**Kick-off: hotel delivery robot with exchangeable cabin**

We lease and maintain service robots for hotels. Night staff are short, and our customers want parcels and room service taken to the door without an escort. We need a self-driving delivery robot: a wheeled base, a cabin that can be exchanged, and a friendly head with soft ears. Plan for 1,500 a year.

**Work**
- Two deliveries per trip, locked separately, each up to 280 x 280 x 210 mm and 10 kg. Guests use a touchscreen.
- Powered doors must need no room outside the robot's outline, and push a hand with no more than 10 N.
- The base leaves one cabin and fetches another without staff. Our navigation software stops it within 8 mm of its mark. Building contractors make the parking stands to our drawing.
- The base also carries other loads up to 80 kg, on level floors.

**Limits**
- Footprint 600 x 500 mm; height 1,550 mm, ears included.
- 36 kg with the empty cabin, as two people carry it up steps.
- 1.2 m/s on the level. With both deliveries full: 10 degree ramps, and 8 mm door sills from rest.
- 12 hours on a charge, from a 24 V supply.
- It must charge at our installed docks: two spring contacts 50 mm apart, 165 mm above the floor.

**Safety and care**
- The emergency stop must still work after any single wiring fault.
- A robot without power must stay put on a ramp, yet staff must be able to push it away.
- Indoor use. A drink spilt on the head must not reach the electronics. The ears come off by hand for cleaning.

**Cost**
Works cost at most 3,800 euros, with tooling spread over three years.

Processes and suppliers are open.

**Design reasoning**

I start with the weights. My estimate is 26.5 kg for the base and 15 kg for the cabin, so 61.5 kg with two full deliveries. On a 10 degree ramp that pulls back with 61.5 x 9.81 x sin 10 = 105 N. The base with an 80 kg load weighs more, but only on level floors.

Two 280 mm parcels side by side need more than 560 mm plus walls, and the limit is 500, so the bays are stacked. Each is 310 x 310 x 240 mm. With the head the body is 1,050 high, and with ears 1,390. I consider a third bay, but another 254 mm gives 1,644, past the limit.

**Grip without lifting the base off its casters**

Drive wheels at the back would swing the nose widely in a corridor. I put two in the middle, 350 apart, with a caster at each corner, so the robot turns about its own centre. Six wheels fixed rigidly would leave the drive wheels hanging at the foot of a ramp. The casters are 356 apart, so a drive wheel must drop 178 x tan 5 = 16 mm there. Each wheel therefore sits in a 20 mm aluminium carrier that slides on two 8 mm shafts, with 19 mm of travel each way.

The sill decides how hard the tyres must press. A 75 mm caster needs 0.785 of its load as push to mount 8 mm. With 270 N on the tyres, 330 N is left on the casters, about half of it in front: 165 x 0.785 = 130 N, a friction of about 0.48. With 150 N on the tyres the same sum asks for 1.2, which these tyres don't give. But the bare base weighs only 260 N, and 270 N on its tyres would lift it off its casters. So the force comes in two parts. The weight of wheels and carriers and the shaft springs give 150 N. A sprung plunger under each side of the deck adds 60 N when the deck is down with a cabin on it. The bare base drives with its deck 5 mm up, which relieves the plungers.

The sill asks 130 x 0.0825 / 2 = 5.4 N m of each wheel, and the ramp 4.3. I buy 6.5 inch hub motors rated at 8 N m; at 162 rpm they give 1.4 m/s. Each has a spring-applied brake, and the pair holds 2 x 10 / 0.0825 = 242 N without current. A key switch lifts the brakes from a small reserve battery, so staff can push a dead robot away.

**Leaving one cabin and taking another**

The parked cabin stands 38 mm higher than a carried one. The base backs under it, and a 45 mm lift takes it 7 mm off its stand. A single central column would tilt under an off-centre load, and four separate actuators need four motors and electronics to keep them level. I use four Tr12 x 2 screws on one belt with one worm gearmotor, which also serves the cost aim. The motor's 0.16 N m, through 20:1 at 55% and screws at 25%, gives about 1,370 N; 80 kg and the deck need 810 N. The thread locks itself.

The base may stop 8 mm off. The side shells hang in notches of the base with about 12 mm free beside them. Two tapered pins enter 32 mm funnels and draw the cabin into place. A sprung bolt then catches above the head of a hanging stud, and spring contacts join power and data.

**Doors that stay inside**

Hinged doors would sweep the corridor, and a roller shutter has slats that are hard to wipe. I choose two curved leaves per bay, turning about pivots inside the cabin. Their reach to the side is 46 + 162 = 208 mm, and the shell's inside, with its ridges, stays beyond 212, so they open into the pocket between liner and shell. Each leaf has a small worm gearmotor. Its arm is held between friction washers that slip at 1.1 N m, which is 1.1 / 0.162 = 6.8 N at the leaf. A sprung pin locks each door. The screen lies in the head, which slopes 6 degrees toward the doors, so a guest has both in front of them.

**What 1,500 a year pays for**

A cast base frame needs large tools and new ones for every change. I stack laser-cut plates instead: 3 mm steel at the bottom, then 5, 3 and 6 mm aluminium 5052. Forked pillars between the lower two make a truss. The cabin is two bent 3 mm trays joined by four 12 mm square posts. Windows in the plates save weight. The bottom plate and the hatch are deburred all round, the plate before it is painted, because edges left as cut would cut the hands that carry the robot. Columns, spacers and bearing blocks are turned from 6061.

The shells need bosses, lugs and close seams, so they are moulded in ABS with 3 mm walls and draft; the visor and light guides are polycarbonate. To save tools, two leaf mouldings serve four doors, because each also fits turned over. One door arm fits all four. The bumpers are EPDM over a safety edge.

Bought parts include casters, two lidars in the slot between base and cabin, cameras, ultrasonic heads, computers, servo driver and batteries.

**Wires, building and service**

Two stop loops run through both buttons, each on its own contact and relay; either alone stops wheels and lift. The doors stop with the first loop, or by a third contact of the cabin's button. The hub motors' leads sag in a loop beside the battery, and the deck's cables slide through a grommet with slack beneath. The rear cover's wires end in one plug, with a loop that lets the cover be drawn back 120 mm.

The base is built upward: bottom plate, carriers, main plate with casters and lift, electrics, upper plate, covers, deck. The cabin is built separately: trays and door drives, posts, face, liner from behind, shelf, leaves, shells, top. Set screws, and those of journals, axle caps, guide shafts, plungers and door hubs, go in with medium threadlocker. The screws that join the frames' metal parts need it too, which isn't in the model yet; without it they would shake loose under a load. The battery comes out through a hatch underneath, so the robot has to be raised for that. Hands are under it then, so it needs a service stand that bears the base clear of the hatch. That need is missed: where the stand bears between hatch, wheels and casters, and how it keeps the base from tipping, have to be worked out.

**Verdicts**

- Footprint: met, 535 x 453 mm over bumpers and side sensors. Height: met, 1,390 mm.
- Mass: missed. My estimate is about 41.5 kg against 36. The brakes, the lift and four door drives add to it, and I keep them. An aluminium bottom plate and thinner shells, their stiffness to be worked out, save part of the 5.5 kg. For the rest I ask the buyer: may base and cabin be carried up separately?
- Parcel size: met, with the removable divider taken out of the upper bay. The narrowest place is 294 mm between the shelf's ledges, the lowest 234 mm over the divider's channel. The 10 kg loads are to be tested.
- Separate locks: met, a pin for each of the four leaves.
- Doors: room met. Push 6.8 N by calculation; the washers' friction is to be tested.
- Touchscreen: met, 10.1 inch.
- Cabin exchange: the clearances meet 8 mm; docking is to be tested. A loose, empty parked cabin tips at an estimated 38 N at its stop button, and pulled toward its doors it tips as well. The stand needs a catch that holds it down, and opens only while the base is under it. That need is missed: how the base opens the catch, and the pull that it must hold, have to be worked out.
- 80 kg: lift force met; the frame is to be tested. The tyres would slide with it on steep ramps, so it stays on level floors. Even there a quick stop at 2 m/s2 asks for a friction of 106.5 x 2 / 270 = 0.79; speed and braking have to be worked out.
- Speed: met, 1.4 m/s.
- Ramp and sill: torque met. Grip is to be tested on polished floors, and is the weakest point. Ramps are taken at 0.4 m/s, because a quick stop downhill from full speed isn't possible.
- 12 hours: missed if it drives throughout. 24 V x 24 Ah / 12 h allows 48 W on average, and the cabin's battery 12 W more; electronics take 40 W and the lifted brakes 20 W, before motors and losses. It needs a larger battery, or pauses that the buyer confirms, and is then to be tested. 24 V supply: met; converters make 12 V and 5 V from it.
- Dock contacts: met, 50 apart and 165 high.
- Stop after one fault: to be tested for wheels and lift. Missed for the doors: with the first loop bridged, the base's button leaves them running, so the second must cut them too. Holding on a ramp: the brakes meet it, the tyres' grip is to be tested. Pushing away: met while the reserve battery is charged.
- Spills: to be tested. A membrane closes the speaker's slit, and the top screws have sealing washers.
- Ears: met, they peel off.
- Cost: not costed; parts, work and tooling have to be summed against 3,800 euros. One lift motor, cut plates and shared door parts serve it.

Still to be mended: sharp inside corners in some mouldings, which need radii, and a thin bond round the screen, whose 2 mm glass needs a deeper seat.

**Open points**

Not yet in the model that follows:

- holding up its release: the robot's weight, the parking stand's drawing and catch, the doors' second stop loop, the running time, speed and braking with 80 kg, threadlocker on the frames' screws, the mouldings' radii, the screen's seat, the costing
- needed by the first battery change: service stand

design.py (build123d, millimetres) builds the pieces and their assembly, and ends with product, the parts list, where each made piece names the folder of its shop programs. Its other words: bodies: what moves as one, the first standing still; joins: how the copies of a body hold; joints: a tree, each at 0 in the pose drawn; stops: copies that meet at the end of a range; couples: gears, screws, belts and cables; followers: pushed along until they touch; rolls: how it runs on the floor; springs: their two ends; cables: drawn only; order: each copy with the way it comes from, and how far; show: about six seconds of the product at work; along: threaded on before the wire is fixed; carries: the load of its use; yearly: how many are made in a year; spec: the ratings, loads, sizes and flows of such a product; drives: what moves each axis; tools: tool points with their payload. Part 1 of 5:

FILE: design.py
"""Hotel delivery robot: a six-wheeled chassis with a lift, and an exchangeable cabin with four powered doors. X forward, Y left, Z up."""

import math
from functools import cache

from build123d import *


# ---------------------------------------------------------------- mouldings
WALL = 3
DRAFT = 1
SEAM = 1
BOSS_D, BOSS_HOLE, BOSS_DEPTH = 8, 3.3, 11  # for ST4.2 thread-forming screws
PC_BOSS_HOLE = 3.7  # the wider pilot for polycarbonate

# Ends as seen from above: (reach along X, half width, corner radius, crown radius)
BASE_END = (243, 225, 95, 1600)
BUMPER_END = (267.5, 225, 80, 1600)
FACE_END = (228, 206, 85, 1300)
BACK_END = (228, 207.5, 8, 1000)
HEAD_END, TOP_END = (168, 196, 55, 1300), (228, 207.5, 86.5, 1300)

# ---------------------------------------------------------------- base covers
SKIRT_Z, RIM_Z, LID_Z = 30, 243, 270
BAND_INSET = 17
FRONT_SEAM_X, REAR_SEAM_X = 150, -205
NOTCH_Y, NOTCH_Z, NOTCH_LEAN, NOTCH_SLOPE = 197, 195, 1.5, 25  # the depth leaves 12 beside each shell of the cabin, for docking
NOTCH = [(-300, 0), (-42, 0), (12, 38), (16, 105), (-300, 105)]  # along X, above NOTCH_Z
NOTCH_VENT, NOTCH_VENT_D = (-146, 188), 8
LID_END, LID_LEDGE = (221, 198, 72, 1600), 12
LID_WAIST = (16, 191)  # behind this corner the lid narrows between the notches
BUMPER_ROWS = [(50, 6), (57, 0), (110, 0), (130, 25)]  # height, inset
BUMPER_WALL, BUMPER_BLEND = 2.5, 12
FRONT_BUMPER_X, REAR_BUMPER_X = 172, 207
EDGE_Z, BUMPER_LEAD_Z, BUMPER_LEAD_D = (74, 98), 60, 8  # the safety edge, and the hole for each bumper's lead
CLIFF_Y, CLIFF_SIZE = 165, (20, 16, 8)  # along the cover, high, proud of it
SONAR_D, SONAR_BEZEL, SONAR_LENGTH, SONAR_Z = 18, 27, 14, 218
SONAR_Y = (-172, -134, 134, 172)
SIDE_SONARS = [(69, 197), (115, 197)]
LAMP_Y, LAMP_Z, LAMP_SIZE = 72, 213, (84, 12)
LAMP_FLARE = (5, 1.5)  # the bevel round each lamp: width, depth
CORNER_Y, CORNER_Z, CORNER_SIZE = 212, 190, (13, 46)
EYE_SIZE, EYE_BROW = (82, 17), 60
PANEL_X, PANEL_Z, PANEL_SIZE, PANEL_SLOPE = -236, 183, (200, 76), 35  # service panel
STOP_D = 22.3  # IEC 60947-5-1 panel hole
STOP_AT, MAIN_SWITCH_AT, DOCK_CAMERA_AT = (-70, 190), (70, 200), (0, 202)
RELEASE_AT, RELEASE_D, RELEASE_LENGTH = (70, 172), 16, 28  # the key switch that lifts the brakes
CHARGE_AT = [(-25, 165), (25, 165)]
ROCKER_HOLE = (19.2, 12.9)
CAMERA_D = 12
COVER_SCREW_Z = 234
END_BOSS_Y, REAR_CUP = 100, (13, 8)
END_LUGS, SIDE_LUGS = [(220, -45), (220, 45)], [(-96, 204), (96, 204)]
LUG_WIDTH, LUG_REACH, LUG_DRAFT = 20, (-8, 22), 0.6

# ---------------------------------------------------------------- cabin shells
CABIN_Z, FACE_Z, VISOR_Z, HEAD_Z, TOP_Z = 332, 350, 834, 1003, 1050
FACE_EDGE_X = 90
BUTTON_Z, BUTTON_D, BUTTON_GAP = 748, 92, 4
BUTTON_LUG = 58
VISOR_SONAR_Y, VISOR_SONAR_Z = (-124, -84, 84, 124), 908
SIDE_Y, SIDE_EDGE_Y, RETURN_Y = 218, 208.5, 165
SIDE_OUTLINE = [(112, 1006), (-195, 1006), (-195, 912), (-187, 866), (-188, 203), (-69, 201), (100, 380)]
SIDE_LINES = [((-152, 840), (101, 667), 4), ((-33, 750), (-184, 562), 7)]  # from, to, width
GROOVE_DEPTH = 2.5
HEAD_INSET, HEAD_CREST_X, HEAD_SLOPE = 27, 195, 6
SCREEN_X, SCREEN_SIZE = 28, (152, 250)
SLIT_X, SLIT_SIZE = 160, (4, 262)
MIC_AT, MIC_D = (186, -46), 5
MICROPHONE, MEMBRANE = (10, 5), (14, 272, 0.3)  # they are bonded under the hole and the slit, and shut out spills
HEAD_CAMERA_Z = 1015
NOSE_TOP, NOSE_LIP, NOSE_FOOT = (81, 1002.5), (48, 981, 243), (62, 960)  # half width, height, reach
BROW_Z, SILL_Z = 918, 368
BROW_RIB = (1.8, 80, 5)  # under the top cover, it backs the brow when the stop button is struck
EAR_X, EAR_Y = 124, 47
# height, lean outward, bow, half width, half thickness, hollow
EAR_ROWS = [(0, 0, 0, 44, 18, 0), (40, 9, -5, 54, 22, 2), (90, 22, -11, 61, 22, 18), (148, 38, -14, 65, 21, 24), (206, 57, -8, 59, 20, 22),
            (260, 80, 5, 43, 19, 17), (302, 101, 19, 28, 17, 8), (328, 112, 28, 21, 15, 1), (340, 116, 32, 14, 11, 0), (345, 118, 33, 6, 5, 0)]
SCREEN_GLASS, SCREEN_DEPTH, SCREEN_LEDGE, CUP_D = 2, 11, 8, 11

# ---------------------------------------------------------------- screws and sheet
CLEAR = {3: 3.4, 4: 4.5, 5: 5.5, 6: 6.6}  # ISO 273
PITCH = {3: 0.5, 4: 0.7, 5: 0.8, 6: 1, 10: 1.5}
CLINCH = {4: (5.4, 7.9, 2), 6: (8.7, 11, 4)}  # hole, body, height
ACCESS_D = 8  # holes for a key
SHEET, THIN_SHEET, BREAK = 3, 1.5, 0.5
LUG_T = 3

# ---------------------------------------------------------------- chassis frame
BOTTOM_Z, MAIN_Z, MAIN_T, UPPER_Z = 33, 103, 5, 215
BOTTOM_TOP, MAIN_TOP, UPPER_TOP = BOTTOM_Z + SHEET, MAIN_Z + MAIN_T, UPPER_Z + SHEET
MAIN_Y, WAIST, CABLE_NOTCH = 170, (108, 122), (10, 104)  # the main plate's half width, and the corners of its cut-outs for each wheel and its cable
HORN_X, HORN_Y, HORN_PLAY = 185, (50, 195), 1  # four horns of the main plate back the covers behind the bumpers, whose leads rise between them
UPPER_X, UPPER_FLANGE, UPPER_RISE = 208, 112, 27
SIDE_FLANGE, SIDE_BOSSES = 70, [(-100, 181), (100, 190)]  # the upper plate has a flange for each boss of a side cover
LOWER_SPACERS = [(112, 0)]
PILLAR_X, PILLAR_Y, PILLAR_T, PILLAR_SPREAD, PILLAR_BOSS = 87, 114, 12, 47, (14, 20)
UPPER_SPACERS = [(x, side * y) for x, y in ((-120, 152), (120, 152), (23, PILLAR_Y)) for side in (-1, 1)]
LID_SPACERS = [(x, y) for x in (-95, 95) for y in (-140, 140)]
SHORT_SPACER = LID_Z - WALL - UPPER_TOP
MAIN_GROMMETS, UPPER_GROMMETS = [(-116, 84), (-116, -84), (-112, 40), (-112, -40)], [(18, 78), (-85, -35), (85, -35)]
GROMMET_HOLE, GROMMET_BORE, GROMMET_HEIGHT = 20, 16, 8
# Windows that save weight: (size, middles)
BOTTOM_WINDOWS = [((70, 100), [(168, 0)])]
MAIN_WINDOWS = [((76, 60), [(0, 0)]), ((46, 104), [(-180, 0), (180, 0)])]
UPPER_WINDOWS = [((70, 50), [(145, 100)]), ((86, 50), [(-146, -92), (-146, 92)]), ((70, 70), [(-140, 0), (145, 0)]), ((44, 34), [(0, -83)])]
DECK_WINDOWS = [((50, 44), [(5, -92), (5, 92)]), ((30, 36), [(-93, -115), (-93, 115)]), ((50, 26), [(83, -52), (83, 52)])]
FLOOR_WINDOWS = [((90, 90), [(5, -85), (5, 85)]), ((80, 80), [(-100, -125), (-100, 125)]), ((80, 50), [(110, -70), (110, 70)])]
HEAD_WINDOWS = [((90, 100), [(65, -130), (65, 130)]), ((76, 90), [(28, 0)]), ((120, 90), [(-85, -130), (-85, 130)])]

# ---------------------------------------------------------------- wheels and suspension
# The wheels' weight and the springs on the shafts press the two tyres down with 150 N. A plunger under each side of the deck adds 60 N over the lift's last 4:
# 270 N with a cabin. The bare chassis, which weighs less than that, carries its deck 5 up. If the body nods by 1.3 degrees the plungers run out, and it falls back.
WHEEL_D, WHEEL_WIDTH, TRACK = 165, 48, 350
AXLE_Z, AXLE_D, AXLE_FLATS, AXLE_END = WHEEL_D / 2, 16, 13, 52
WHEEL_CUT = (83, 147)
CARRIER_Y, CARRIER_T, TRAVEL = 134, 20, 19
CARRIER_BOTTOM = AXLE_Z - AXLE_FLATS / 2 + 0.5
SHAFT_X, SHAFT_D, SHAFT_THREAD, TOWER_WIDTH, TOWER_Z = 40, 8, 10, 22, (60, 140)
BALL_BUSH, SPRING_SEAT = (15, 24), (16, 8.4, 1.6)  # LM8UU, and a nylon washer M8
WHEEL_SPRING, PLUNGER_SPRING = (1.1, 12, 23, 114), (1.6, 14, 22, 112)  # wire, outside, coils, free length: 20 N at 0.5 N/mm, and 60 N at 1.6 N/mm
PLUNGER_SET, PLUNGER_POST, PLUNGER_BOLT, PLUNGER_HEAD = 4, (16, 126), (8, 90, 11), (13, 5.5)  # ISO 7379 bolt: diameter, length, length of its M6 thread
THIMBLE_D, THIMBLE_GUIDE = 18, 12
CAP_SIZE, CAP_T, CAP_SCREW = (52, 20), 10, 16
BUFFER, BUFFER_STUD, BUFFER_X = (20, 25), (6, 10), -64
CASTER_X, CASTER_D, CASTER_TRAIL, CASTER_HOLES, CASTER_PLATE = 178, 75, 16, 45, 60
CASTER_CUT, CASTER_CUT_R = (104, 74), 60

# ---------------------------------------------------------------- lift
LIFT_X, LIFT_Y, STROKE, LEAD, LEAD_D = 60, 86, 45, 2, 12
BLOCK_D, BLOCK_PILOT, BLOCK_PCD, BLOCK_HEIGHT = 46, (25, 3), 37, 23
BEARING = (8, 22, 7)  # 608, and the thrust bearing F8-22M
BEARING_Z, BLOCK_WEB, END_FLOAT = MAIN_TOP + 9, 3, 0.3
JOURNAL_Z = BEARING_Z - END_FLOAT
THRUST_Z = BEARING_Z + BEARING[2] + BLOCK_WEB
PULLEY_Z, PULLEY_HUB, PULLEY_LENGTH, PULLEY_TEETH, PULLEY_D = THRUST_Z + BEARING[2], 7, 19, 40, 37.4  # HTD 3M
PULLEY_SET_Z, BELT_WIDTH, BELT_T = PULLEY_LENGTH - 4, 9, 1.4
NUT_Z, NUT_FLANGE, NUT_BODY = PULLEY_Z + PULLEY_LENGTH, (32, 5), (18, 20)
COLUMN_Z, COLUMN_D, COLUMN_BORE = NUT_Z + NUT_FLANGE[1], 25, (13, 73)
GUIDE_Z, GUIDE_D, GUIDE_LENGTH, GUIDE_FLANGE, GUIDE_PCD = COLUMN_Z + STROKE, 33, 60, (52, 10), 43
LIFT_MOTOR, MOTOR_POSTS, MOTOR_HOLES = (112, 0), (28, 22), [(x, y) for x in (-14, 14) for y in (-11, 29)]
MOTOR_PLATE_Z = MAIN_TOP + SHORT_SPACER
IDLER, IDLER_SLOT, IDLER_D, IDLER_Z = (-76, 0), 12, 20, PULLEY_Z
SWITCH_GAP, LIMIT_GAP, LIMIT_LAP = 2, 1, 1
# At each end of the stroke, the leading edge of a nut's flange has passed the middle of a limit switch by LIMIT_LAP.
SWITCH_X, SWITCH_Z, SWITCH_FEET = -30, (NUT_Z + LIMIT_LAP, COLUMN_Z + STROKE - LIMIT_LAP), [(-11, -LIFT_Y - 7), (-11, -LIFT_Y + 7)]

# ---------------------------------------------------------------- deck and coupling
# A parked cabin stands on its four feet, 38 higher than a carried one. Only the contact pins rise from the deck, so the chassis backs under
# the cabin's skirt, pins and stud, and lifts it 7 off its stand. The stand belongs to the building; a lip on each of its forks reaches over a rear foot's disc
FLOOR_Z, DECK_T, DECK_SIZE, DECK_NOTCH = 357, 6, (240, 290), (-35, 74)
DECK_Z, FLOOR_TOP = FLOOR_Z - DECK_T, FLOOR_Z + SHEET
FEET, FOOT_DISC, FOOT_STEM = [(x, y) for x in (180, -172) for y in (-165, 165)], (30, 6), 29
PINS, PIN_D, PIN_HEIGHT, PIN_PILOT, PIN_CONE, TOMMY_D = [(85, -120), (85, 120)], 16, 28, 12, (4, 10), 4
SOCKET_D, SOCKET_PILOT, SOCKET_FLANGE, SOCKET_HEIGHT, SOCKET_SCREW, FUNNEL = 24, 36, (55, 8), 24, 22.5, (32, 11)
STUD_AT, STUD_HEAD, STUD_NECK, STUD_DROP = (10, 0), 16, 7, 19
LATCH_AT, LATCH_SIZE, LATCH_STROKE, LATCH_MARGIN = (10, 36), (26, 42, 20), 8, 1.5
CONTACT_AT, CONTACT_SIZE, CONTACT_WINDOW = (75, 0), (24, 44, 14), (16, 36)
CABIN_SENSOR_AT, CABIN_SENSOR_SUNK = (42, -28), 0.5  # it sees the cabin's floor 1.5 above the deck, after the long pins have met their pads

# ---------------------------------------------------------------- chassis electrics: (middle, size)
BATTERY, STRAP_WIDTH, STRAP_FOOT, STRAP_T = (200, 150, 60), 60, 22, 2
BATTERY_PLAY, BATTERY_PAD = 1, (20, 100, 2)  # the pad is 3 thick when free
HATCH, HATCH_SCREW = (210, 192), (65, 87)
PLUG_POCKET, BATTERY_SOCKET = (60, 80), ((-142, 0), (22, 34, 14))
DRIVER, COMPUTER = ((-175, 0), (97, 126, 31)), ((187, 0), (74, 120, 40))
CONTACTOR, FUSE, CONVERTER = ((-180, 88), (44, 24, 45)), ((-180, -88), (44, 22, 22)), ((182, -91), (50, 26, 22))
RADIO, PANEL_SOCKET = ((148, -97), (76, 60, 22)), ((-188, 0), (20, 44, 14))
RESERVE = ((176, 89), (60, 28, 53))
POWER_BOARD, BOARD_T, STANDOFF = ((0, 0), (120, 108)), 1.6, 8
POWER_PLUGS = {"supply": (-53, -26), "panel": (-53, -5), "coil": (-53, 12), "brakes": (-53, 28), "deck": (-18, 48), "lamps": (9, 48), "sensors": (23, 48), "reserve": (37, 48), "lift": (53, 26),
               "encoder": (53, 8), "converter": (53, -12), "computer": (53, -28), "front": (31, -48), "limits": (10, -48), "rear": (-11, -48), "driver": (-32, -48)}
LIDAR_X, LIDAR_BASE, LIDAR_HEAD, LIDAR_HOLES, LIDAR_Z = 140, (66, 18), (62, 40), 50, 247
LIDAR_SPAN, LIDAR_FOOT = 80, 20
EYE_SCREW_Y = 25

# ---------------------------------------------------------------- cabin frame, bays and doors
BAY, SHELF_T, BAY_Z = (310, 310, 240), 14, 643  # BAY_Z lies midway between the two plates
ROOF_Z = 2 * BAY_Z - FLOOR_TOP
ROOF_TOP = ROOF_Z + SHEET
TRAY_FRONT, TRAY_BACK, TRAY_Y, TRAY_RISE = 205, -200, 203, 24
TRAY_END_FLANGE, TRAY_SIDE_FLANGE = 125, (-150, 60)
LOW_SCREW_Z, HIGH_SCREW_Z = FLOOR_Z - 14, ROOF_TOP + 14
TRAY_BOSS_Y, SHELL_BOSS_X = 82, (-135, 25)
POST, FRONT_POST, REAR_POST = 12, (164, 183), (-172, 190)
FACE_BOSS_Z, VISOR_BOSS_Z = (420, 800), 865
RAIL_Z, RAIL_WIDTH, LINER_BOSS_Y, LINER_BOSS_D = (490, 700), 30, 130, 10
LINER_WALL, LINER_DRAFT, LINER_GAP, LINER_PROP, LEDGE, SPRUE_D = 3.2, 0.5, 11, (-150, 20, 30, (4, 8)), (8, 22), 5
HANGER_WIDTH, HANGER_POST_Z, HANGER_X, HANGER_TAB, HANGER_PITCH, HANGER_SCREW_Z = 18, (612, 628), -134, 28, 14, 663
RIB, RIB_HEIGHT, RIB_PITCH, RIB_X, DIVIDER_T = 2, 7, 45, -27, 3
HOOK_Y, HOOK_WIDTH, HOOK_DROP, HOOK_RAMP, TAB_X = 60, 20, 3, 30, -90
BAY_CAMERAS = [(70, 600), (70, 850)]
DOOR_PIVOT, DOOR_R, DOOR_ARC, DOOR_SWING, DOOR_GAP = (-63, 46), 162, 43, 90, 3
DOOR_RIB, DOOR_RIB_SHORT, LEAF_RAMP, LEAF_WASHER = 9, 12, (20, 2.5), (12, 4.3, 1)  # DIN 9021 M4
TRACK_PLAY, TRACK_WEB, TRACK_RISE, TRACK_FLOAT, TRACK_MOUTH = 1, 3, 12, 3.5, (38, 30, 9)  # mouth: angle, length, width
DOOR_ARM_Z, DOOR_SPOKES, DOOR_SPOKE_WIDTH, DOOR_SCREWS, DOOR_SCREW_R, DOOR_RIM, DOOR_FLANGE_R = 376, (0, 27), 14, (-8, 13.5, 35), 146, 12, 138
DOOR_HUB_D, DOOR_HUB_PCD, DOOR_SHAFT, DOOR_BUSH, BUSH_FLANGE = 36, 14, 6, (10, 12, 18), 1
# The arm lies between two friction washers, which a disc spring presses with 120 N. It slips at 1.1 N m, 7 N on the leaf, and the gearbox bears 2 N m.
CLUTCH_D, CLUTCH_WASHER, CLUTCH_CAP, CLUTCH_SPRING = 22, 1, 2, (34.6, 22.4, 0.5, 0.7)  # spring: outside, bore, thick, fitted height; it is 1.2 high when free
# A post stops the arm at each end, and a sprung pin locks it shut, so a shove goes into the plate.
DOOR_STOP_R, DOOR_STOP = 119, (7.1, 25)
LOCK_BODY, LOCK_NOSE, LOCK_PIN, LOCK_STROKE, LOCK_PLAY = (16, 25), (10, 11), (5, -10, 24), 7, 0.5  # pin: diameter, and its ends from the plate's far face
DOOR_MOTOR_HOLES = [(x, y) for x in (9, -24) for y in (-9, 9)]
# Shut and open: radius, the spoke's angle, and the side of it. Each switch lies under an outer edge of the arm, which comes there at that end only.
DOOR_SWITCHES = [(105, DOOR_SPOKES[0], -1), (131, DOOR_SPOKES[1] + DOOR_SWING, 1)]
CABIN_BATTERY, CABIN_STRAP_WIDTH, STRAP_LIP = ((180, 0), (35, 140, 100)), 25, (40, 14)
DOOR_BOARD, TABLET, SPEAKER = ((28, 0), (120, 108)), ((145, 0), (66, 110, 20)), ((150, -112), (40, 44, 30))
DOOR_PLUGS = {"door 1": (18, 48), "door 2": (18, -48), "door 3": (-18, -48), "door 4": (-18, 48), "supply": (53, 30), "bus": (53, 8), "tablet": (53, -20), "stop": (-53, -18), "front": (-53, 10)}
FLOOR_GROMMETS, ROOF_GROMMETS = [(135, 172), (135, -172)], [(135, 172), (135, -172), (182, 120)]
CUP_Z, CUP_Y = 1000, 72
CUPS = [(EAR_X, CUP_Y), (EAR_X, -CUP_Y), (-130, 0)]  # the top cover's screws: one under each ear, one behind the screen
DEPTH_CAMERA, DEPTH_CAMERA_LUG = (66, 22), 42
EAR_PAD = (30, 76, 1.5)
SEAL_WASHER = (9, 4.3, 0.8)  # nylon, M4


# ================================================================ common features
CENTRE_LOW, CENTRE_HIGH = (Align.CENTER, Align.CENTER, Align.MIN), (Align.CENTER, Align.CENTER, Align.MAX)
SIDES = (1, -1)


def tan(degrees):
    return math.tan(math.radians(degrees))


def polar(radius, degrees, centre=(0, 0)):
    return centre[0] + radius * math.cos(math.radians(degrees)), centre[1] + radius * math.sin(math.radians(degrees))


def four(x, y):
    return [(i * x, j * y) for i in SIDES for j in SIDES]


def facing(origin, way, across=None):
    """A place whose Z points the given way."""
    return Plane(origin, x_dir=across, z_dir=way).location


def end_on(x, y=0, z=0, way=1):
    """A plane across X, with Y and Z as its own axes when it looks forward."""
    return Plane((x, y, z), x_dir=(0, way, 0), z_dir=(way, 0, 0))


def slab(x, y, z):
    """The box between three pairs of limits."""
    return Solid.make_box(*(abs(b - a) for a, b in (x, y, z)), Plane((min(x), min(y), min(z))))


def rod(d, start, way, length):
    return Solid.make_cylinder(d / 2, length, Plane(start, z_dir=way))


def peg(d, start, way, length, lean=DRAFT):
    """A cone that is d across at its start, and widens along its way by the draft."""
    return Solid.make_cone(d / 2, d / 2 + length * tan(lean), length, Plane(start, z_dir=way))


def corner_centre(end):
    reach, half, corner, crown = end
    return reach - crown + math.sqrt((crown - corner) ** 2 - (half - corner) ** 2), half - corner


def plan(front, back, z, inset=0, lean=0):
    """An outline seen from above: two crowned ends with their corners, and straight sides. The front corners stop short by lean."""
    with BuildSketch(Plane.XY.offset(z)) as outline:
        with BuildLine():
            tips = []
            for end, way, last in ((front, 1, 90 - lean), (back, -1, 90)):
                reach, _, corner, crown = end
                centre = corner_centre(end)
                first = math.degrees(math.asin(centre[1] / (crown - corner)))
                arc = [polar(corner - inset, a, centre) for a in (first, (first + last) / 2, last)]
                ThreePointArc((way * arc[0][0], -arc[0][1]), (way * (reach - inset), 0), (way * arc[0][0], arc[0][1]))
                for side in SIDES:
                    ThreePointArc(*[(way * x, side * y) for x, y in arc])
                tips.append((way * arc[2][0], arc[2][1]))
            for side in SIDES:
                Line(*[(x, side * y) for x, y in tips])
        make_face()
    return outline.sketch


def prism(front, back, z0, z1, inset=0, lean=0):
    with BuildPart() as body:
        extrude(plan(front, back, z0, inset, lean), z1 - z0, dir=(0, 0, 1))
    return body.part


def stack(front, back, rows, lean=0):
    """A body through the outline at each (height, inset)."""
    with BuildPart() as body:
        loft([plan(front, back, z, inset, lean) for z, inset in rows], ruled=True)
    return body.part


def on_end(end, y, z, way=1):
    """The plane that touches an end's outer face at y, its Z pointing outward."""
    reach, _, corner, crown = end
    centre = corner_centre(end)
    if abs(y) < centre[1] * crown / (crown - corner):
        angle, radius, centre = math.asin(abs(y) / crown), crown, (reach - crown, 0)
    else:
        angle, radius = math.asin((abs(y) - centre[1]) / corner), corner
    normal = Vector(way * math.cos(angle), math.copysign(math.sin(angle), y), 0)
    return Plane((way * (centre[0] + radius * math.cos(angle)), y, z), x_dir=(-normal.Y, normal.X, 0), z_dir=normal)


def window(plane, size, radius, depth=15):
    """A rounded rectangle that passes through a wall lying on the plane."""
    with BuildPart() as cut:
        with BuildSketch(plane):
            RectangleRounded(*size, radius)
        extrude(amount=depth, both=True)
    return cut.part


def bosses(tips, way, within, hole=BOSS_HOLE):
    """Drafted screw bosses that run from their tips into a wall, and end in the body that bounds it. Each is cored down to the wall."""
    made = []
    for tip in tips:
        with BuildPart() as boss:
            add(peg(BOSS_D, tip, way, 60, DRAFT / 2))
            add(within, mode=Mode.INTERSECT)
            reach = min((hit - Vector(tip)).length for hit, _ in within.find_intersection_points(Axis(tip, way)) if (hit - Vector(tip)).dot(Vector(way)) > 0)
            add(peg(hole, tip, way, max(BOSS_DEPTH, reach - WALL / 2 - 0.5), -DRAFT / 2), mode=Mode.SUBTRACT)
        made.append(boss.part)
    return made


def holes(d, points):
    """Round holes in the sketch that is being drawn."""
    with Locations(*points):
        Circle(d / 2, mode=Mode.SUBTRACT)


def windows(sizes):
    """Rounded windows in the sketch that is being drawn."""
    for size, middles in sizes:
        with Locations(*middles):
            RectangleRounded(*size, 10, mode=Mode.SUBTRACT)


def ring(pcd, centre=(0, 0), count=3, start=90):
    return [polar(pcd / 2, start + k * 360 / count, centre) for k in range(count)]


def around(centre, offsets):
    return [(centre[0] + x, centre[1] + y) for x, y in offsets]


def revolved(points):
    """A round body about Z, from (radius, height) corners."""
    with BuildPart() as body:
        with BuildSketch(Plane.XZ):
            Polygon(*points, align=None)
        revolve(axis=Axis.Z)
    return body.part


def stepped(steps, start=0, edge=BREAK):
    """The contour of a stepped shaft from its (diameter, length) steps, with each outer edge broken. A step with a third size tapers to that diameter."""
    points, z = [(0, start)], start
    for k, (d, length, *end) in enumerate(steps):
        last = end[0] if end else d
        before, after = steps[k - 1][-1 if len(steps[k - 1]) > 2 else 0] if k else 0, steps[k + 1][0] if k + 1 < len(steps) else 0
        points += [(d / 2 - edge, z), (d / 2, z + edge)] if d > before and not end else [(d / 2, z)] * (d != before)
        z += length
        points += [(last / 2, z - edge), (last / 2 - edge, z)] if last > after and not end else [(last / 2, z)]
    return points + [(0, z)]


def drill_depth(size, depth):
    return math.ceil(depth + 3 * PITCH[size])


def drilled(d, depth, mouth=(0, 0, 0), way=(0, 0, 1)):
    """A blind hole that ends in the drill's point."""
    return facing(mouth, way) * revolved([(0, 0), (d / 2, 0), (d / 2, depth), (0, depth + d / 2 / tan(59))])


def tapped(size, depth, mouth, way):
    """A blind tapped hole, with the tap drill's run-out."""
    return drilled(round(size - PITCH[size], 1), drill_depth(size, depth), mouth, way).fuse(rod(size, mouth, way, depth))


def bent(points, t, radius, width, plane):
    """A strip of sheet bent along a line of corners. The line is its right-hand face; the strip is centred on the plane."""
    ways = [(Vector(b) - Vector(a)).normalized() for a, b in zip(points, points[1:])]
    lefts = [Vector(-w.Y, w.X) * t for w in ways]
    other = [Vector(p) + shift for p, shift in zip(points, [lefts[0], *(a + b for a, b in zip(lefts, lefts[1:])), lefts[-1]])]
    with BuildPart() as strip:
        with BuildSketch(plane) as section:
            Polygon(*points, *[(p.X, p.Y) for p in other[::-1]], align=None)
            for k in range(1, len(points) - 1):
                turns_left = ways[k - 1].cross(ways[k]).Z > 0
                for corner, outer in ((Vector(points[k]), turns_left), (other[k], not turns_left)):
                    fillet(section.vertices().sort_by_distance(corner)[0], radius + t * outer)
        extrude(amount=width / 2, both=True)
    return strip.part


def flange(middle, outward, length, rise):
    """A flange that is bent up from the edge of a plate, with its screw holes left to the plate. middle lies on its outer face, level with the plate's underside."""
    plane = Plane(middle, x_dir=outward, z_dir=Vector(outward).cross(Vector(0, 0, 1)))
    return bent([(-4 * SHEET, 0), (0, 0), (0, rise)], SHEET, SHEET, length, plane)


def hat(span, height, foot, width, t):
    """A hat section across Y, standing on z = 0; span and height are inside."""
    half = span / 2
    return bent([(-half - foot, 0), (-half, 0), (-half, height), (half, height), (half, 0), (half + foot, 0)], t, t, width, Plane.YZ)


def lug_holes(unit, along):
    """Where the screws of a boxed unit stand: one at each end of a narrow one, else two. along is 0 for X and 1 for Y."""
    centre, size = unit
    across = [0] if size[1 - along] < 45 else [way * (size[1 - along] / 2 - 10) for way in SIDES]
    return around(centre, [(way * (size[along] / 2 + 5), c)[:: 1 - 2 * along] for way in SIDES for c in across])


def board_holes(board):
    centre, size = board
    return around(centre, four(size[0] / 2 - 5, size[1] / 2 - 5))


# ================================================================ base covers
def notch(side, grown=0):
    """The recess in which a side shell of the cabin hangs."""
    with BuildPart() as recess:
        with BuildSketch(Plane((0, NOTCH_Y - grown, NOTCH_Z), x_dir=(1, 0, 0), z_dir=(0, -1, -tan(NOTCH_LEAN)))):
            Polygon(*NOTCH, align=None)
            if grown:
                offset(amount=grown * tan(45 - NOTCH_SLOPE / 2), kind=Kind.INTERSECTION)
        extrude(amount=-40, taper=-NOTCH_SLOPE)
    return recess.part if side > 0 else recess.part.mirror(Plane.XZ)


def service_recess(grown=0):
    """The flat panel at the back, for switches and charging contacts"""
    with BuildPart() as recess:
        with BuildSketch(end_on(PANEL_X + grown, 0, PANEL_Z, -1)):
            RectangleRounded(PANEL_SIZE[0] + grown, PANEL_SIZE[1] + grown, 12 + grown / 2)
        extrude(amount=15, taper=-PANEL_SLOPE)
    return recess.part


@cache
def base_body(inset=0, beyond=0):
    """The white part of the base, as a solid. With an inset it is the room behind the wall, which runs on beyond the top and bottom edges."""
    with BuildPart() as body:
        add(prism(BASE_END, BASE_END, SKIRT_Z - beyond, RIM_Z + beyond, inset))
        add([notch(1, inset), notch(-1, inset), service_recess(inset)], mode=Mode.SUBTRACT)
    return body.part


def base_wall(x, y):
    with BuildPart() as wall:
        add(base_body())
        add(base_body(WALL, 40), mode=Mode.SUBTRACT)
        add(slab(x, y, (0, LID_Z)), mode=Mode.INTERSECT)
    return wall.part


def lugs(points, way):
    """Forked lugs along the lower edge, which are screwed to the underside of the bottom plate"""
    tip, root = LUG_REACH
    with BuildPart() as fork:
        with BuildSketch(end_on(root, 0, SKIRT_Z, -1)):
            Rectangle(LUG_WIDTH, WALL + 0.1, align=(Align.CENTER, Align.MIN))
        extrude(amount=root - tip, taper=LUG_DRAFT)
        with BuildSketch(Plane.XY.offset(SKIRT_Z)):
            with BuildLine():
                Polyline((0, 2.3), (tip, 2.5), (tip, -2.5), (0, -2.3))
                ThreePointArc((0, -2.3), (2.3, 0), (0, 2.3))
            make_face()
        extrude(amount=WALL + 1, dir=(0, 0, 1), mode=Mode.SUBTRACT)
    with BuildPart() as forks:
        add([Location(point, way) * fork.part for point in points])
        add(base_body(WALL / 2, 40), mode=Mode.INTERSECT)
    return forks.part


SONARS = [on_end(BASE_END, y, SONAR_Z) for y in SONAR_Y]
CORNER_SLOTS = [on_end(BASE_END, side * CORNER_Y, CORNER_Z) for side in SIDES]
LAMPS = [on_end(BASE_END, side * LAMP_Y, LAMP_Z) for side in SIDES]


def sonar_holes(planes):
    return [rod(SONAR_D, p.origin - p.z_dir * 8, p.z_dir, 16) for p in planes]


def corner_slot(side):
    return window(Plane((CORNER_SLOTS[0].origin.X, side * (CORNER_Y + 35), CORNER_Z), x_dir=(1, 0, 0), z_dir=(0, 1, 0)), CORNER_SIZE, 5, 50)


def lamp_flare(plane):
    width, depth = LAMP_FLARE
    with BuildPart() as flare:
        for grown, at in ((0, -depth), (2 * width, depth)):
            with BuildSketch(plane.offset(at)):
                RectangleRounded(*[size + 2 * grown + 1 for size in LAMP_SIZE], 5.5 + grown)
        loft()
    return flare.part


def bumper_lead_hole(way):
    return rod(BUMPER_LEAD_D, (way * (BASE_END[0] - 10), 0, BUMPER_LEAD_Z), (way, 0, 0), 20)


def make_front_cover(moulded=False):
    """The ultrasonic heads look out square to the wall: their holes are drilled after moulding."""
    with BuildPart() as cover:
        add(base_wall((FRONT_SEAM_X + SEAM / 2, 300), (-300, 300)))
        add(bosses([(UPPER_X, side * END_BOSS_Y, COVER_SCREW_Z) for side in SIDES], (1, 0, 0), base_body(WALL / 2, 40)))
        add(lugs(END_LUGS, 0))
        add([window(end_on(BASE_END[0], p.origin.Y, LAMP_Z), LAMP_SIZE, 5) for p in LAMPS], mode=Mode.SUBTRACT)
        add([*map(lamp_flare, LAMPS), corner_slot(1), corner_slot(-1), bumper_lead_hole(1)], mode=Mode.SUBTRACT)
        if not moulded:
            add(sonar_holes(SONARS), mode=Mode.SUBTRACT)
    return cover.part


def rear_cups(d, floor):
    return [peg(d, (-UPPER_X - floor, side * END_BOSS_Y, COVER_SCREW_Z), (-1, 0, 0), 45) for side in SIDES]


def make_rear_cover():
    """It is screwed on from outside, and opens on fuses, contactor, driver and belt idler"""
    with BuildPart() as cover:
        add(base_wall((-300, REAR_SEAM_X - SEAM / 2), (-300, 300)))
        add([cup & base_body(WALL / 2, 40) for cup in rear_cups(REAR_CUP[0], 0)])
        add(rear_cups(REAR_CUP[1], WALL) + rear_cups(CLEAR[3], 0), mode=Mode.SUBTRACT)
        add(lugs([(-x, y) for x, y in END_LUGS], 180))
        with BuildSketch(end_on(PANEL_X)):
            for d, points in ((STOP_D, [STOP_AT]), (CAMERA_D + 0.2, [DOCK_CAMERA_AT]), (RELEASE_D + 0.2, [RELEASE_AT]), (6.4, CHARGE_AT)):
                with Locations(*points):
                    Circle(d / 2)
            with Locations(MAIN_SWITCH_AT):
                Rectangle(*ROCKER_HOLE)
        extrude(amount=WALL, mode=Mode.SUBTRACT)
        add(bumper_lead_hole(-1), mode=Mode.SUBTRACT)
    return cover.part


def make_left_cover():
    with BuildPart() as cover:
        add(base_wall((REAR_SEAM_X + SEAM / 2, FRONT_SEAM_X - SEAM / 2), (0, 300)))
        add(bosses([(*at, COVER_SCREW_Z) for at in SIDE_BOSSES], (0, 1, 0), base_body(WALL / 2, 40)))
        add(lugs(SIDE_LUGS, 90))
        add([rod(SONAR_D, (x, NOTCH_Y, z), (0, 1, 0), 30) for x, z in SIDE_SONARS], mode=Mode.SUBTRACT)
        add(peg(NOTCH_VENT_D, (NOTCH_VENT[0], NOTCH_Y - WALL, NOTCH_VENT[1]), (0, 1, 0), 40), mode=Mode.SUBTRACT)
    return cover.part


def make_lamp_guide():
    """The light guide behind a slot of the front cover. Z points outward from the cover's face."""
    with BuildPart() as guide:
        with BuildSketch(Plane.XY.offset(-WALL - 2.5)):
            RectangleRounded(LAMP_SIZE[0] + 12, LAMP_SIZE[1] + 8, 3)
        extrude(amount=WALL + 1)
        add(Plane((0, -20, -BASE_END[3]), x_dir=(1, 0, 0), z_dir=(0, 1, 0)).location * rod(2 * (BASE_END[3] - WALL), (0, 0, 0), (0, 0, 1), 40), mode=Mode.INTERSECT)
        with BuildSketch(Plane.XY.offset(-WALL - 1)):
            RectangleRounded(LAMP_SIZE[0] - 1.5, LAMP_SIZE[1] - 1, 4.5)
        extrude(amount=2)
    return guide.part


def make_right_cover():
    with BuildPart() as cover:
        add(mirror(make_left_cover(), Plane.XZ, mode=Mode.PRIVATE))
    return cover.part


def band_room():
    """What lies under the grey band; it cores out the rim round the lid."""
    run = BAND_INSET / (LID_Z - RIM_Z)
    wall, height = WALL * math.hypot(1, run), LID_Z - RIM_Z - WALL
    with BuildPart() as room:
        add(stack(BASE_END, BASE_END, [(RIM_Z, wall), (RIM_Z + height, wall + height * run)]))
        add([*[notch(side, WALL) for side in SIDES], lid_room(LID_Z - 2 * WALL, LID_Z, -0.5 - WALL)], mode=Mode.SUBTRACT)
        add(camera_brow(WALL))
    return room.part


def camera_brow(inset=0):
    """The upright facet round the depth camera."""
    with BuildPart() as brow:
        with BuildSketch(Plane.XY.offset(RIM_Z)):
            with Locations((BASE_END[0] - 14.5, 0)):
                Rectangle(24 - 2 * inset, 2 * (EYE_BROW - inset))
        extrude(amount=LID_Z - RIM_Z - 1 - inset, taper=8)
    return brow.part


def eye_notch():
    with BuildPart() as cut:
        with BuildSketch(end_on(BASE_END[0] - 12, 0, RIM_Z)):
            Trapezoid(EYE_SIZE[0] + 3, EYE_SIZE[1], 90 - 3 * DRAFT, align=(Align.CENTER, Align.MIN))
        extrude(amount=20)
    return cut.part


def lid_plan(z, inset=0):
    x, y = LID_WAIST[0] + inset * tan(22.5), LID_WAIST[1] - inset
    with BuildSketch(Plane.XY.offset(z)) as outline:
        add(plan(LID_END, LID_END, 0, inset))
        for side in SIDES:
            Polygon(*[(u, side * v) for u, v in ((-300, y), (x, y), (x + 20, y + 20), (-300, y + 20))][::side], align=None, mode=Mode.SUBTRACT)
    return outline.sketch


def lid_room(z0, z1, inset):
    with BuildPart() as room:
        extrude(lid_plan(z0, inset), z1 - z0, dir=(0, 0, 1))
    return room.part


def make_band():
    with BuildPart() as band:
        add(stack(BASE_END, BASE_END, [(RIM_Z, 0), (LID_Z, BAND_INSET)]))
        add([notch(side) for side in SIDES], mode=Mode.SUBTRACT)
        add(camera_brow())
        add([band_room(), eye_notch()], mode=Mode.SUBTRACT)
        add([lid_room(LID_Z - WALL, LID_Z, -0.5), lid_room(RIM_Z, LID_Z, LID_LEDGE)], mode=Mode.SUBTRACT)
    return band.part


def make_lid():
    """The dark floor of the scan slot."""
    with BuildPart() as lid:
        with BuildSketch():
            add(lid_plan(0))
            holes(LIDAR_HEAD[0] + 2, [(way * LIDAR_X, 0) for way in SIDES])
            holes(COLUMN_D + 2, four(LIFT_X, LIFT_Y))
            holes(THIMBLE_D + 1, CARRIERS)
            holes(CLEAR[4], LID_SPACERS)
            holes(GROMMET_HOLE, UPPER_GROMMETS[:1])
        extrude(amount=WALL)
    return lid.part


def bumper_body(rows, blend):
    """A body through the bumper's outline at each (height, inset), rounded at the shoulder."""
    with BuildPart() as body:
        add(stack(BUMPER_END, BUMPER_END, rows))
        fillet(body.edges().filter_by_position(Axis.Z, rows[2][0] - 0.1, rows[2][0] + 0.1), blend)
    return body.part


def bumper_room():
    lowest, low, high, highest = BUMPER_ROWS
    return bumper_body([(lowest[0] + BUMPER_WALL, lowest[1] + 1), (low[0] + 1, BUMPER_WALL), (high[0] - 1, BUMPER_WALL), (highest[0] - 3, highest[1])], BUMPER_BLEND - BUMPER_WALL)


CLIFFS = [on_end(BASE_END, side * CLIFF_Y, BUMPER_ROWS[0][0] + BUMPER_WALL + 0.5 + CLIFF_SIZE[1] / 2) for side in SIDES]


def cliff_notches():
    """The cliff sensors look down through these"""
    width, _, proud = CLIFF_SIZE
    middles = [p.from_local_coords((0, 0, proud / 2)) for p in CLIFFS]
    return [slab((at.X - width, at.X + proud), (at.Y - width / 2, at.Y + width / 2), (0, at.Z)) for at in middles]


def bumper(start):
    """A hollow rubber bumper that ends at x = start."""
    with BuildPart() as rubber:
        add(bumper_body(BUMPER_ROWS, BUMPER_BLEND))
        add(slab((start, 300), (-300, 300), (0, LID_Z)), mode=Mode.INTERSECT)
        add(bumper_room() & slab((start + BUMPER_WALL, 300), (-300, 300), (0, LID_Z)), mode=Mode.SUBTRACT)
        add([prism(BASE_END, BASE_END, 0, LID_Z), *cliff_notches()], mode=Mode.SUBTRACT)
    return rubber.part


def make_front_bumper():
    return bumper(FRONT_BUMPER_X)


def make_rear_bumper():
    return bumper(REAR_BUMPER_X)


# ================================================================ cabin shells
FACE_PLAN = (FACE_END, (FACE_END[0], FACE_END[1] + 5, *FACE_END[2:]))


def face_body(z0, z1, inset=0):
    """The front of the cabin between two heights; its sides spread by the draft."""
    return prism(*FACE_PLAN, z0, z1, inset, DRAFT)


def face_cone(z0, z1, inset):
    """The same, drawn in toward its top by the draft."""
    return stack(*FACE_PLAN, [(z0, inset), (z1, inset + (z1 - z0) * tan(DRAFT))], DRAFT)


def face_wall(z0, z1, inset=0):
    with BuildPart() as wall:
        add(face_body(z0, z1, inset))
        add(face_body(z0, z1, inset + WALL), mode=Mode.SUBTRACT)
        split(bisect_by=end_on(FACE_EDGE_X))
    return wall.part


BUTTON_SEAT_X = FACE_END[0] - 16
POST_FACE_X = FRONT_POST[0] + POST / 2


def make_face_panel():
    with BuildPart() as panel:
        add(face_wall(FACE_Z, VISOR_Z - SEAM / 2))
        tips = [(POST_FACE_X, side * FRONT_POST[1], z) for side in SIDES for z in FACE_BOSS_Z] + [(BUTTON_SEAT_X, side * BUTTON_LUG, BUTTON_Z) for side in SIDES]
        add(bosses(tips, (1, 0, 0), face_body(0, TOP_Z, WALL / 2)))
        add(rod(BUTTON_D + 0.4, (BUTTON_SEAT_X, 0, BUTTON_Z), (1, 0, 0), 20), mode=Mode.SUBTRACT)
    return panel.part


def make_button_ring():
    """The dark ring round the button, with two lugs behind the face panel. Z points forward."""
    depth = FACE_END[0] - BUTTON_SEAT_X - 1
    with BuildPart() as dark:
        with BuildSketch():
            Circle(BUTTON_D / 2)
            SlotCenterToCenter(2 * BUTTON_LUG, 12)
            holes(CLEAR[4], [(side * BUTTON_LUG, 0) for side in SIDES])
            Circle(BUTTON_D / 2 - 12, mode=Mode.SUBTRACT)
        extrude(amount=-LUG_T)
        add(peg(BUTTON_D, (0, 0, 0), (0, 0, 1), depth, -DRAFT))
        add(peg(BUTTON_D - 2 * BUTTON_GAP + 0.6, (0, 0, 0), (0, 0, 1), depth), mode=Mode.SUBTRACT)
    return dark.part


def make_button():
    """The cap of the touch button."""
    depth, d = FACE_END[0] - BUTTON_SEAT_X, BUTTON_D - 2 * BUTTON_GAP
    with BuildPart() as cap:
        add(peg(d, (0, 0, 0), (0, 0, 1), depth, -DRAFT))
        fillet(cap.edges().sort_by(Axis.Z)[-1], 1)
        add(peg(d - 2 * WALL, (0, 0, 0), (0, 0, 1), depth - WALL, -DRAFT), mode=Mode.SUBTRACT)
    return cap.part


STRIP_LAP = 10


def strip_room():
    return face_cone(CABIN_Z, FACE_Z - WALL, WALL).fuse(face_cone(FACE_Z - WALL, FACE_Z + STRIP_LAP, 2 * WALL - 0.5))


def make_light_strip():
    """The light guide under the face panel, with a lap that is bonded behind the panel."""
    with BuildPart() as strip:
        add([face_cone(CABIN_Z, FACE_Z, 0), face_cone(FACE_Z, FACE_Z + STRIP_LAP, WALL)])
        add(strip_room(), mode=Mode.SUBTRACT)
        split(bisect_by=end_on(FACE_EDGE_X))
    return strip.part


VISOR_SONARS = [on_end(FACE_END, y, VISOR_SONAR_Z) for y in VISOR_SONAR_Y]
NOSE_CAMERA_Z = (NOSE_LIP[1] + NOSE_FOOT[1]) / 2 + 4

def make_visor(moulded=False):
    with BuildPart() as visor:
        add(face_wall(VISOR_Z, HEAD_Z - SEAM / 2))
        tips = [tip for side in SIDES for tip in ((POST_FACE_X, side * FRONT_POST[1], VISOR_BOSS_Z), (TRAY_FRONT, side * TRAY_BOSS_Y, HIGH_SCREW_Z), (BUTTON_SEAT_X, side * DEPTH_CAMERA_LUG, NOSE_CAMERA_Z))]
        add(bosses(tips, (1, 0, 0), face_body(0, TOP_Z, WALL / 2), PC_BOSS_HOLE))
        add(window(end_on(FACE_END[0], 0, NOSE_CAMERA_Z), [size + 1 for size in DEPTH_CAMERA], 2), mode=Mode.SUBTRACT)
        if not moulded:
            add(sonar_holes(VISOR_SONARS), mode=Mode.SUBTRACT)
    return visor.part


def nose_body(inset=0):
    """The faceted nose, from behind the visor's face to its lip."""
    (top_half, top), (lip_half, lip, reach), (foot_half, foot) = NOSE_TOP, NOSE_LIP, NOSE_FOOT
    root = FACE_END[0] - 1
    corners = [(x, side * y, z) for side in SIDES for x, y, z in ((root, top_half, top), (root + 2, top_half - 5, top), (reach, lip_half, lip), (root + 1, foot_half, foot), (root - 6, top_half + 1, top), (root - 6, foot_half + 2, foot - 1))]
    with BuildPart() as nose:
        ConvexPolyhedron(corners, align=Align.NONE)
        if inset:
            offset(amount=-inset, kind=Kind.INTERSECTION)
    return nose.part


def nose_window():
    with BuildPart() as cut:
        with BuildSketch(end_on(FACE_END[0] - 10, 0, (NOSE_LIP[1] + NOSE_FOOT[1]) / 2 + 1)):
            RectangleRounded(DEPTH_CAMERA[0] + 1, NOSE_LIP[1] - NOSE_FOOT[1] - 6, 2)
        extrude(amount=30, taper=-DRAFT)
    return cut.part


def make_nose():
    with BuildPart() as nose:
        add(nose_body())
        add([nose_body(WALL - 1), face_body(0, TOP_Z), nose_window()], mode=Mode.SUBTRACT)
    return nose.part


def side_plane(y):
    return Plane((0, y, 0), x_dir=(1, 0, 0), z_dir=(0, -1, 0))


def side_tray(inset=0, depth=SIDE_Y - RETURN_Y + 10):
    """The left side shell as a solid with drafted flanks; with an inset, the room in it."""
    with BuildPart() as tray:
        with BuildSketch(side_plane(SIDE_Y - inset)):
            Polygon(*SIDE_OUTLINE[::-1], align=None)
            if inset:
                offset(amount=-inset, kind=Kind.INTERSECTION)
        extrude(amount=depth, dir=(0, -1, 0), taper=-DRAFT)
        chamfer(tray.faces().sort_by(Axis.Y)[-1].edges(), 3 - inset / 2)
    return tray.part


def side_parting():
    """What lies inboard of the left shell's edge: the edge dips toward the doors along the back"""
    with BuildPart() as inboard:
        add(slab((-300, 300), (0, SIDE_EDGE_Y), (100, 1100)))
        with BuildSketch(side_plane(RETURN_Y)):
            with Locations((SIDE_OUTLINE[3][0] - 12, (SILL_Z + BROW_Z) / 2)):
                Rectangle(40, BROW_Z - SILL_Z - 14)
        extrude(amount=SIDE_Y - RETURN_Y, dir=(0, 1, 0), taper=-3 * DRAFT, mode=Mode.SUBTRACT)
    return inboard.part


def side_lines(grown=0):
    """The angled lines: grooves in the face, and the ridges behind them that keep the wall even."""
    cuts = []
    for start, end, width in SIDE_LINES:
        with BuildPart() as groove:
            with BuildSketch(side_plane(SIDE_Y - GROOVE_DEPTH - grown)):
                with Locations(((start[0] + end[0]) / 2, (start[1] + end[1]) / 2)):
                    Rectangle(math.dist(start, end), width - 1 + 1.6 * grown, rotation=math.degrees(math.atan2(end[1] - start[1], end[0] - start[0])))
            extrude(amount=GROOVE_DEPTH + (grown / 2 or 1), dir=(0, 1, 0), taper=-10)
        cuts.append(groove.part)
    return cuts


def make_left_shell():
    with BuildPart() as shell:
        add(side_tray())
        add(side_tray(WALL) - side_lines(WALL), mode=Mode.SUBTRACT)
        add([side_parting(), *side_lines()], mode=Mode.SUBTRACT)
        add(bosses([(x, TRAY_Y, z) for x in SHELL_BOSS_X for z in (LOW_SCREW_Z, HIGH_SCREW_Z)], (0, 1, 0), side_tray(WALL / 2)))
    return shell.part


def make_right_shell():
    with BuildPart() as shell:
        add(mirror(make_left_shell(), Plane.XZ, mode=Mode.PRIVATE))
    return shell.part


def back_body(z0, z1, edge, inset=0):
    """A crowned block across the back, drafted from its edge at x = edge."""
    with BuildPart() as block:
        with BuildSketch(end_on(edge, 0, (z0 + z1) / 2, -1)):
            RectangleRounded(2 * (BACK_END[1] - inset), z1 - z0 - 2 * inset, 5 - inset)
        extrude(amount=60, taper=DRAFT)
        add(rod(2 * (BACK_END[3] - inset), (BACK_END[3] - BACK_END[0], 0, 0), (0, 0, 1), TOP_Z), mode=Mode.INTERSECT)
    return block.part


BROW, SILL = (BROW_Z, HEAD_Z, SIDE_OUTLINE[1][0] - 1), (CABIN_Z, SILL_Z, SIDE_OUTLINE[4][0] - 2)
CABIN_STOP_Z, CABIN_SWITCH_Y = 974, -40
CABIN_SWITCH = on_end(BACK_END, CABIN_SWITCH_Y, CABIN_STOP_Z, -1)


def back_panel(span, screw_z):
    with BuildPart() as panel:
        add(back_body(*span))
        add(back_body(*span, WALL), mode=Mode.SUBTRACT)
        add(bosses([(TRAY_BACK, side * TRAY_BOSS_Y, screw_z) for side in SIDES], (-1, 0, 0), back_body(*span[:2], TRAY_BACK, WALL / 2)))
    return panel.part


def make_brow():
    """The panel over the doors, with the cabin's stop button and main switch"""
    with BuildPart() as brow:
        add(back_panel(BROW, HIGH_SCREW_Z))
        add(rod(STOP_D, (-BACK_END[0] + 10, 0, CABIN_STOP_Z), (-1, 0, 0), 20), mode=Mode.SUBTRACT)
        with BuildSketch(end_on(WALL / 2 + CABIN_SWITCH.origin.X, CABIN_SWITCH_Y, CABIN_STOP_Z)):
            Rectangle(*ROCKER_HOLE, rotation=90)
        extrude(amount=WALL, both=True, mode=Mode.SUBTRACT)
    return brow.part


def make_sill():
    """The panel under the doors"""
    return back_panel(SILL, LOW_SCREW_Z)


def roof(x, y=0, below=0):
    """The sloping top of the head, at x."""
    return Plane((x, y, TOP_Z + (x - HEAD_CREST_X) * tan(HEAD_SLOPE)), x_dir=(1, 0, tan(HEAD_SLOPE)), z_dir=(-tan(HEAD_SLOPE), 0, 1)).offset(-below)


def screen_well(grown=0):
    """The stepped recess for the touchscreen's glass and its module."""
    with BuildPart() as well:
        for depth, margin in ((SCREEN_GLASS, -0.5), (SCREEN_DEPTH, SCREEN_LEDGE)):
            with BuildSketch(roof(SCREEN_X, 0, depth + grown)):
                RectangleRounded(*[size - 2 * margin + 1.6 * grown for size in SCREEN_SIZE], 5 + grown)
            extrude(amount=depth + grown + 1, taper=-2 * HEAD_SLOPE)
    return well.part


def head_body(inset=0):
    """The wedge of the head; with an inset, the room under it."""
    rise = TOP_Z - HEAD_Z - WALL
    foot = 1.5 + inset * math.hypot(1, HEAD_INSET / rise)
    with BuildPart() as wedge:
        add(stack(FACE_END, HEAD_END, [(HEAD_Z + WALL - 2, foot - 2 * HEAD_INSET / rise), (TOP_Z + 5, foot + HEAD_INSET * (1 + 5 / rise))]))
        split(bisect_by=roof(0, 0, inset), keep=Keep.BOTTOM)
        if inset:
            add(prism(FACE_END, HEAD_END, HEAD_Z, HEAD_Z + WALL - 2, foot - 2 * HEAD_INSET / rise))
            add([screen_well(inset), *[peg(CUP_D + 2 * inset, (*at, CUP_Z), (0, 0, 1), 50) for at in CUPS]], mode=Mode.SUBTRACT)
        else:
            fillet(wedge.faces().sort_by(Axis.Z)[-1].edges(), 4)
    return wedge.part


def head_camera_hole():
    return rod(CAMERA_D + 0.2, (FACE_END[0] - 25, 0, HEAD_CAMERA_Z), (1, 0, 0), 80)


def make_top_cover():
    with BuildPart() as cover:
        add(prism(TOP_END, BACK_END, HEAD_Z, HEAD_Z + WALL))
        add(head_body())
        add([head_body(WALL), screen_well(), head_camera_hole()], mode=Mode.SUBTRACT)
        add([peg(CUP_D, (*at, CUP_Z + WALL), (0, 0, 1), 50) for at in CUPS], mode=Mode.SUBTRACT)
        with BuildSketch(Plane.XY.offset(CUP_Z)):
            with Locations((SCREEN_X, 0)):
                RectangleRounded(40, 60, 5)  # for the screen's cable
            with Locations((SLIT_X, 0)):
                SlotOverall(SLIT_SIZE[1], SLIT_SIZE[0], rotation=90)
            with Locations(MIC_AT):
                Circle(MIC_D / 2)
        extrude(amount=60, mode=Mode.SUBTRACT)
        add([peg(CUP_D + 2 * WALL, (*at, CUP_Z), (0, 0, 1), WALL) for at in CUPS])
        add([rod(4.5, (*at, CUP_Z), (0, 0, 1), WALL) for at in CUPS], mode=Mode.SUBTRACT)
        with BuildSketch(Plane.XY.offset(HEAD_Z)):
            with Locations((BROW[2] + SEAM, 0)):
                Rectangle(*BROW_RIB[:2], align=(Align.MIN, Align.CENTER))
        extrude(amount=BROW_RIB[2], dir=(0, 0, -1), taper=DRAFT)
    return cover.part


def make_left_ear():
    with BuildPart() as ear:
        for z, lean, bow, half, thick, hollow in EAR_ROWS:
            rim = [(0, 1), (0.72, 0.82), (1, 0.55), (0.95, 0.28)]
            front = [(bow + thick * u - hollow * sunk, half * v) for (u, v), sunk in zip(rim, (0, 0, 0.25, 0.85))]
            half_way = [(bow - thick * 0.92, half * 0.4), (bow - thick * 0.62, half * 0.8), *front]
            with BuildSketch(Plane((0, lean, z))):
                with BuildLine():
                    Spline((bow - thick, 0), *half_way, (bow + thick - hollow, 0), *[(x, -y) for x, y in half_way[::-1]], periodic=True)
                make_face()
        loft()
    return ear.part


def make_right_ear():
    with BuildPart() as ear:
        add(mirror(make_left_ear(), Plane.XZ, mode=Mode.PRIVATE))
    return ear.part


# ================================================================ chassis frame
LIFT_POINTS, CASTERS = four(LIFT_X, LIFT_Y), four(CASTER_X, CARRIER_Y)
CASTER_PATTERN = four(CASTER_HOLES / 2, CASTER_HOLES / 2)
CASTER_BOLTS = [p for caster in CASTERS for p in around(caster, CASTER_PATTERN)]
BLOCK_BOLTS = [p for at in LIFT_POINTS for p in ring(BLOCK_PCD, at)]
GUIDE_BOLTS = [p for at in LIFT_POINTS for p in ring(GUIDE_PCD, at)]
PILLARS = four(PILLAR_X, PILLAR_Y)
PILLAR_HEADS = [(x + way * PILLAR_SPREAD, y) for x, y in PILLARS for way in SIDES]
STRAP_BOLTS, HATCH_BOLTS = four(STRAP_WIDTH / 2 - 10, BATTERY[1] / 2 + STRAP_FOOT - 7), four(*HATCH_SCREW)
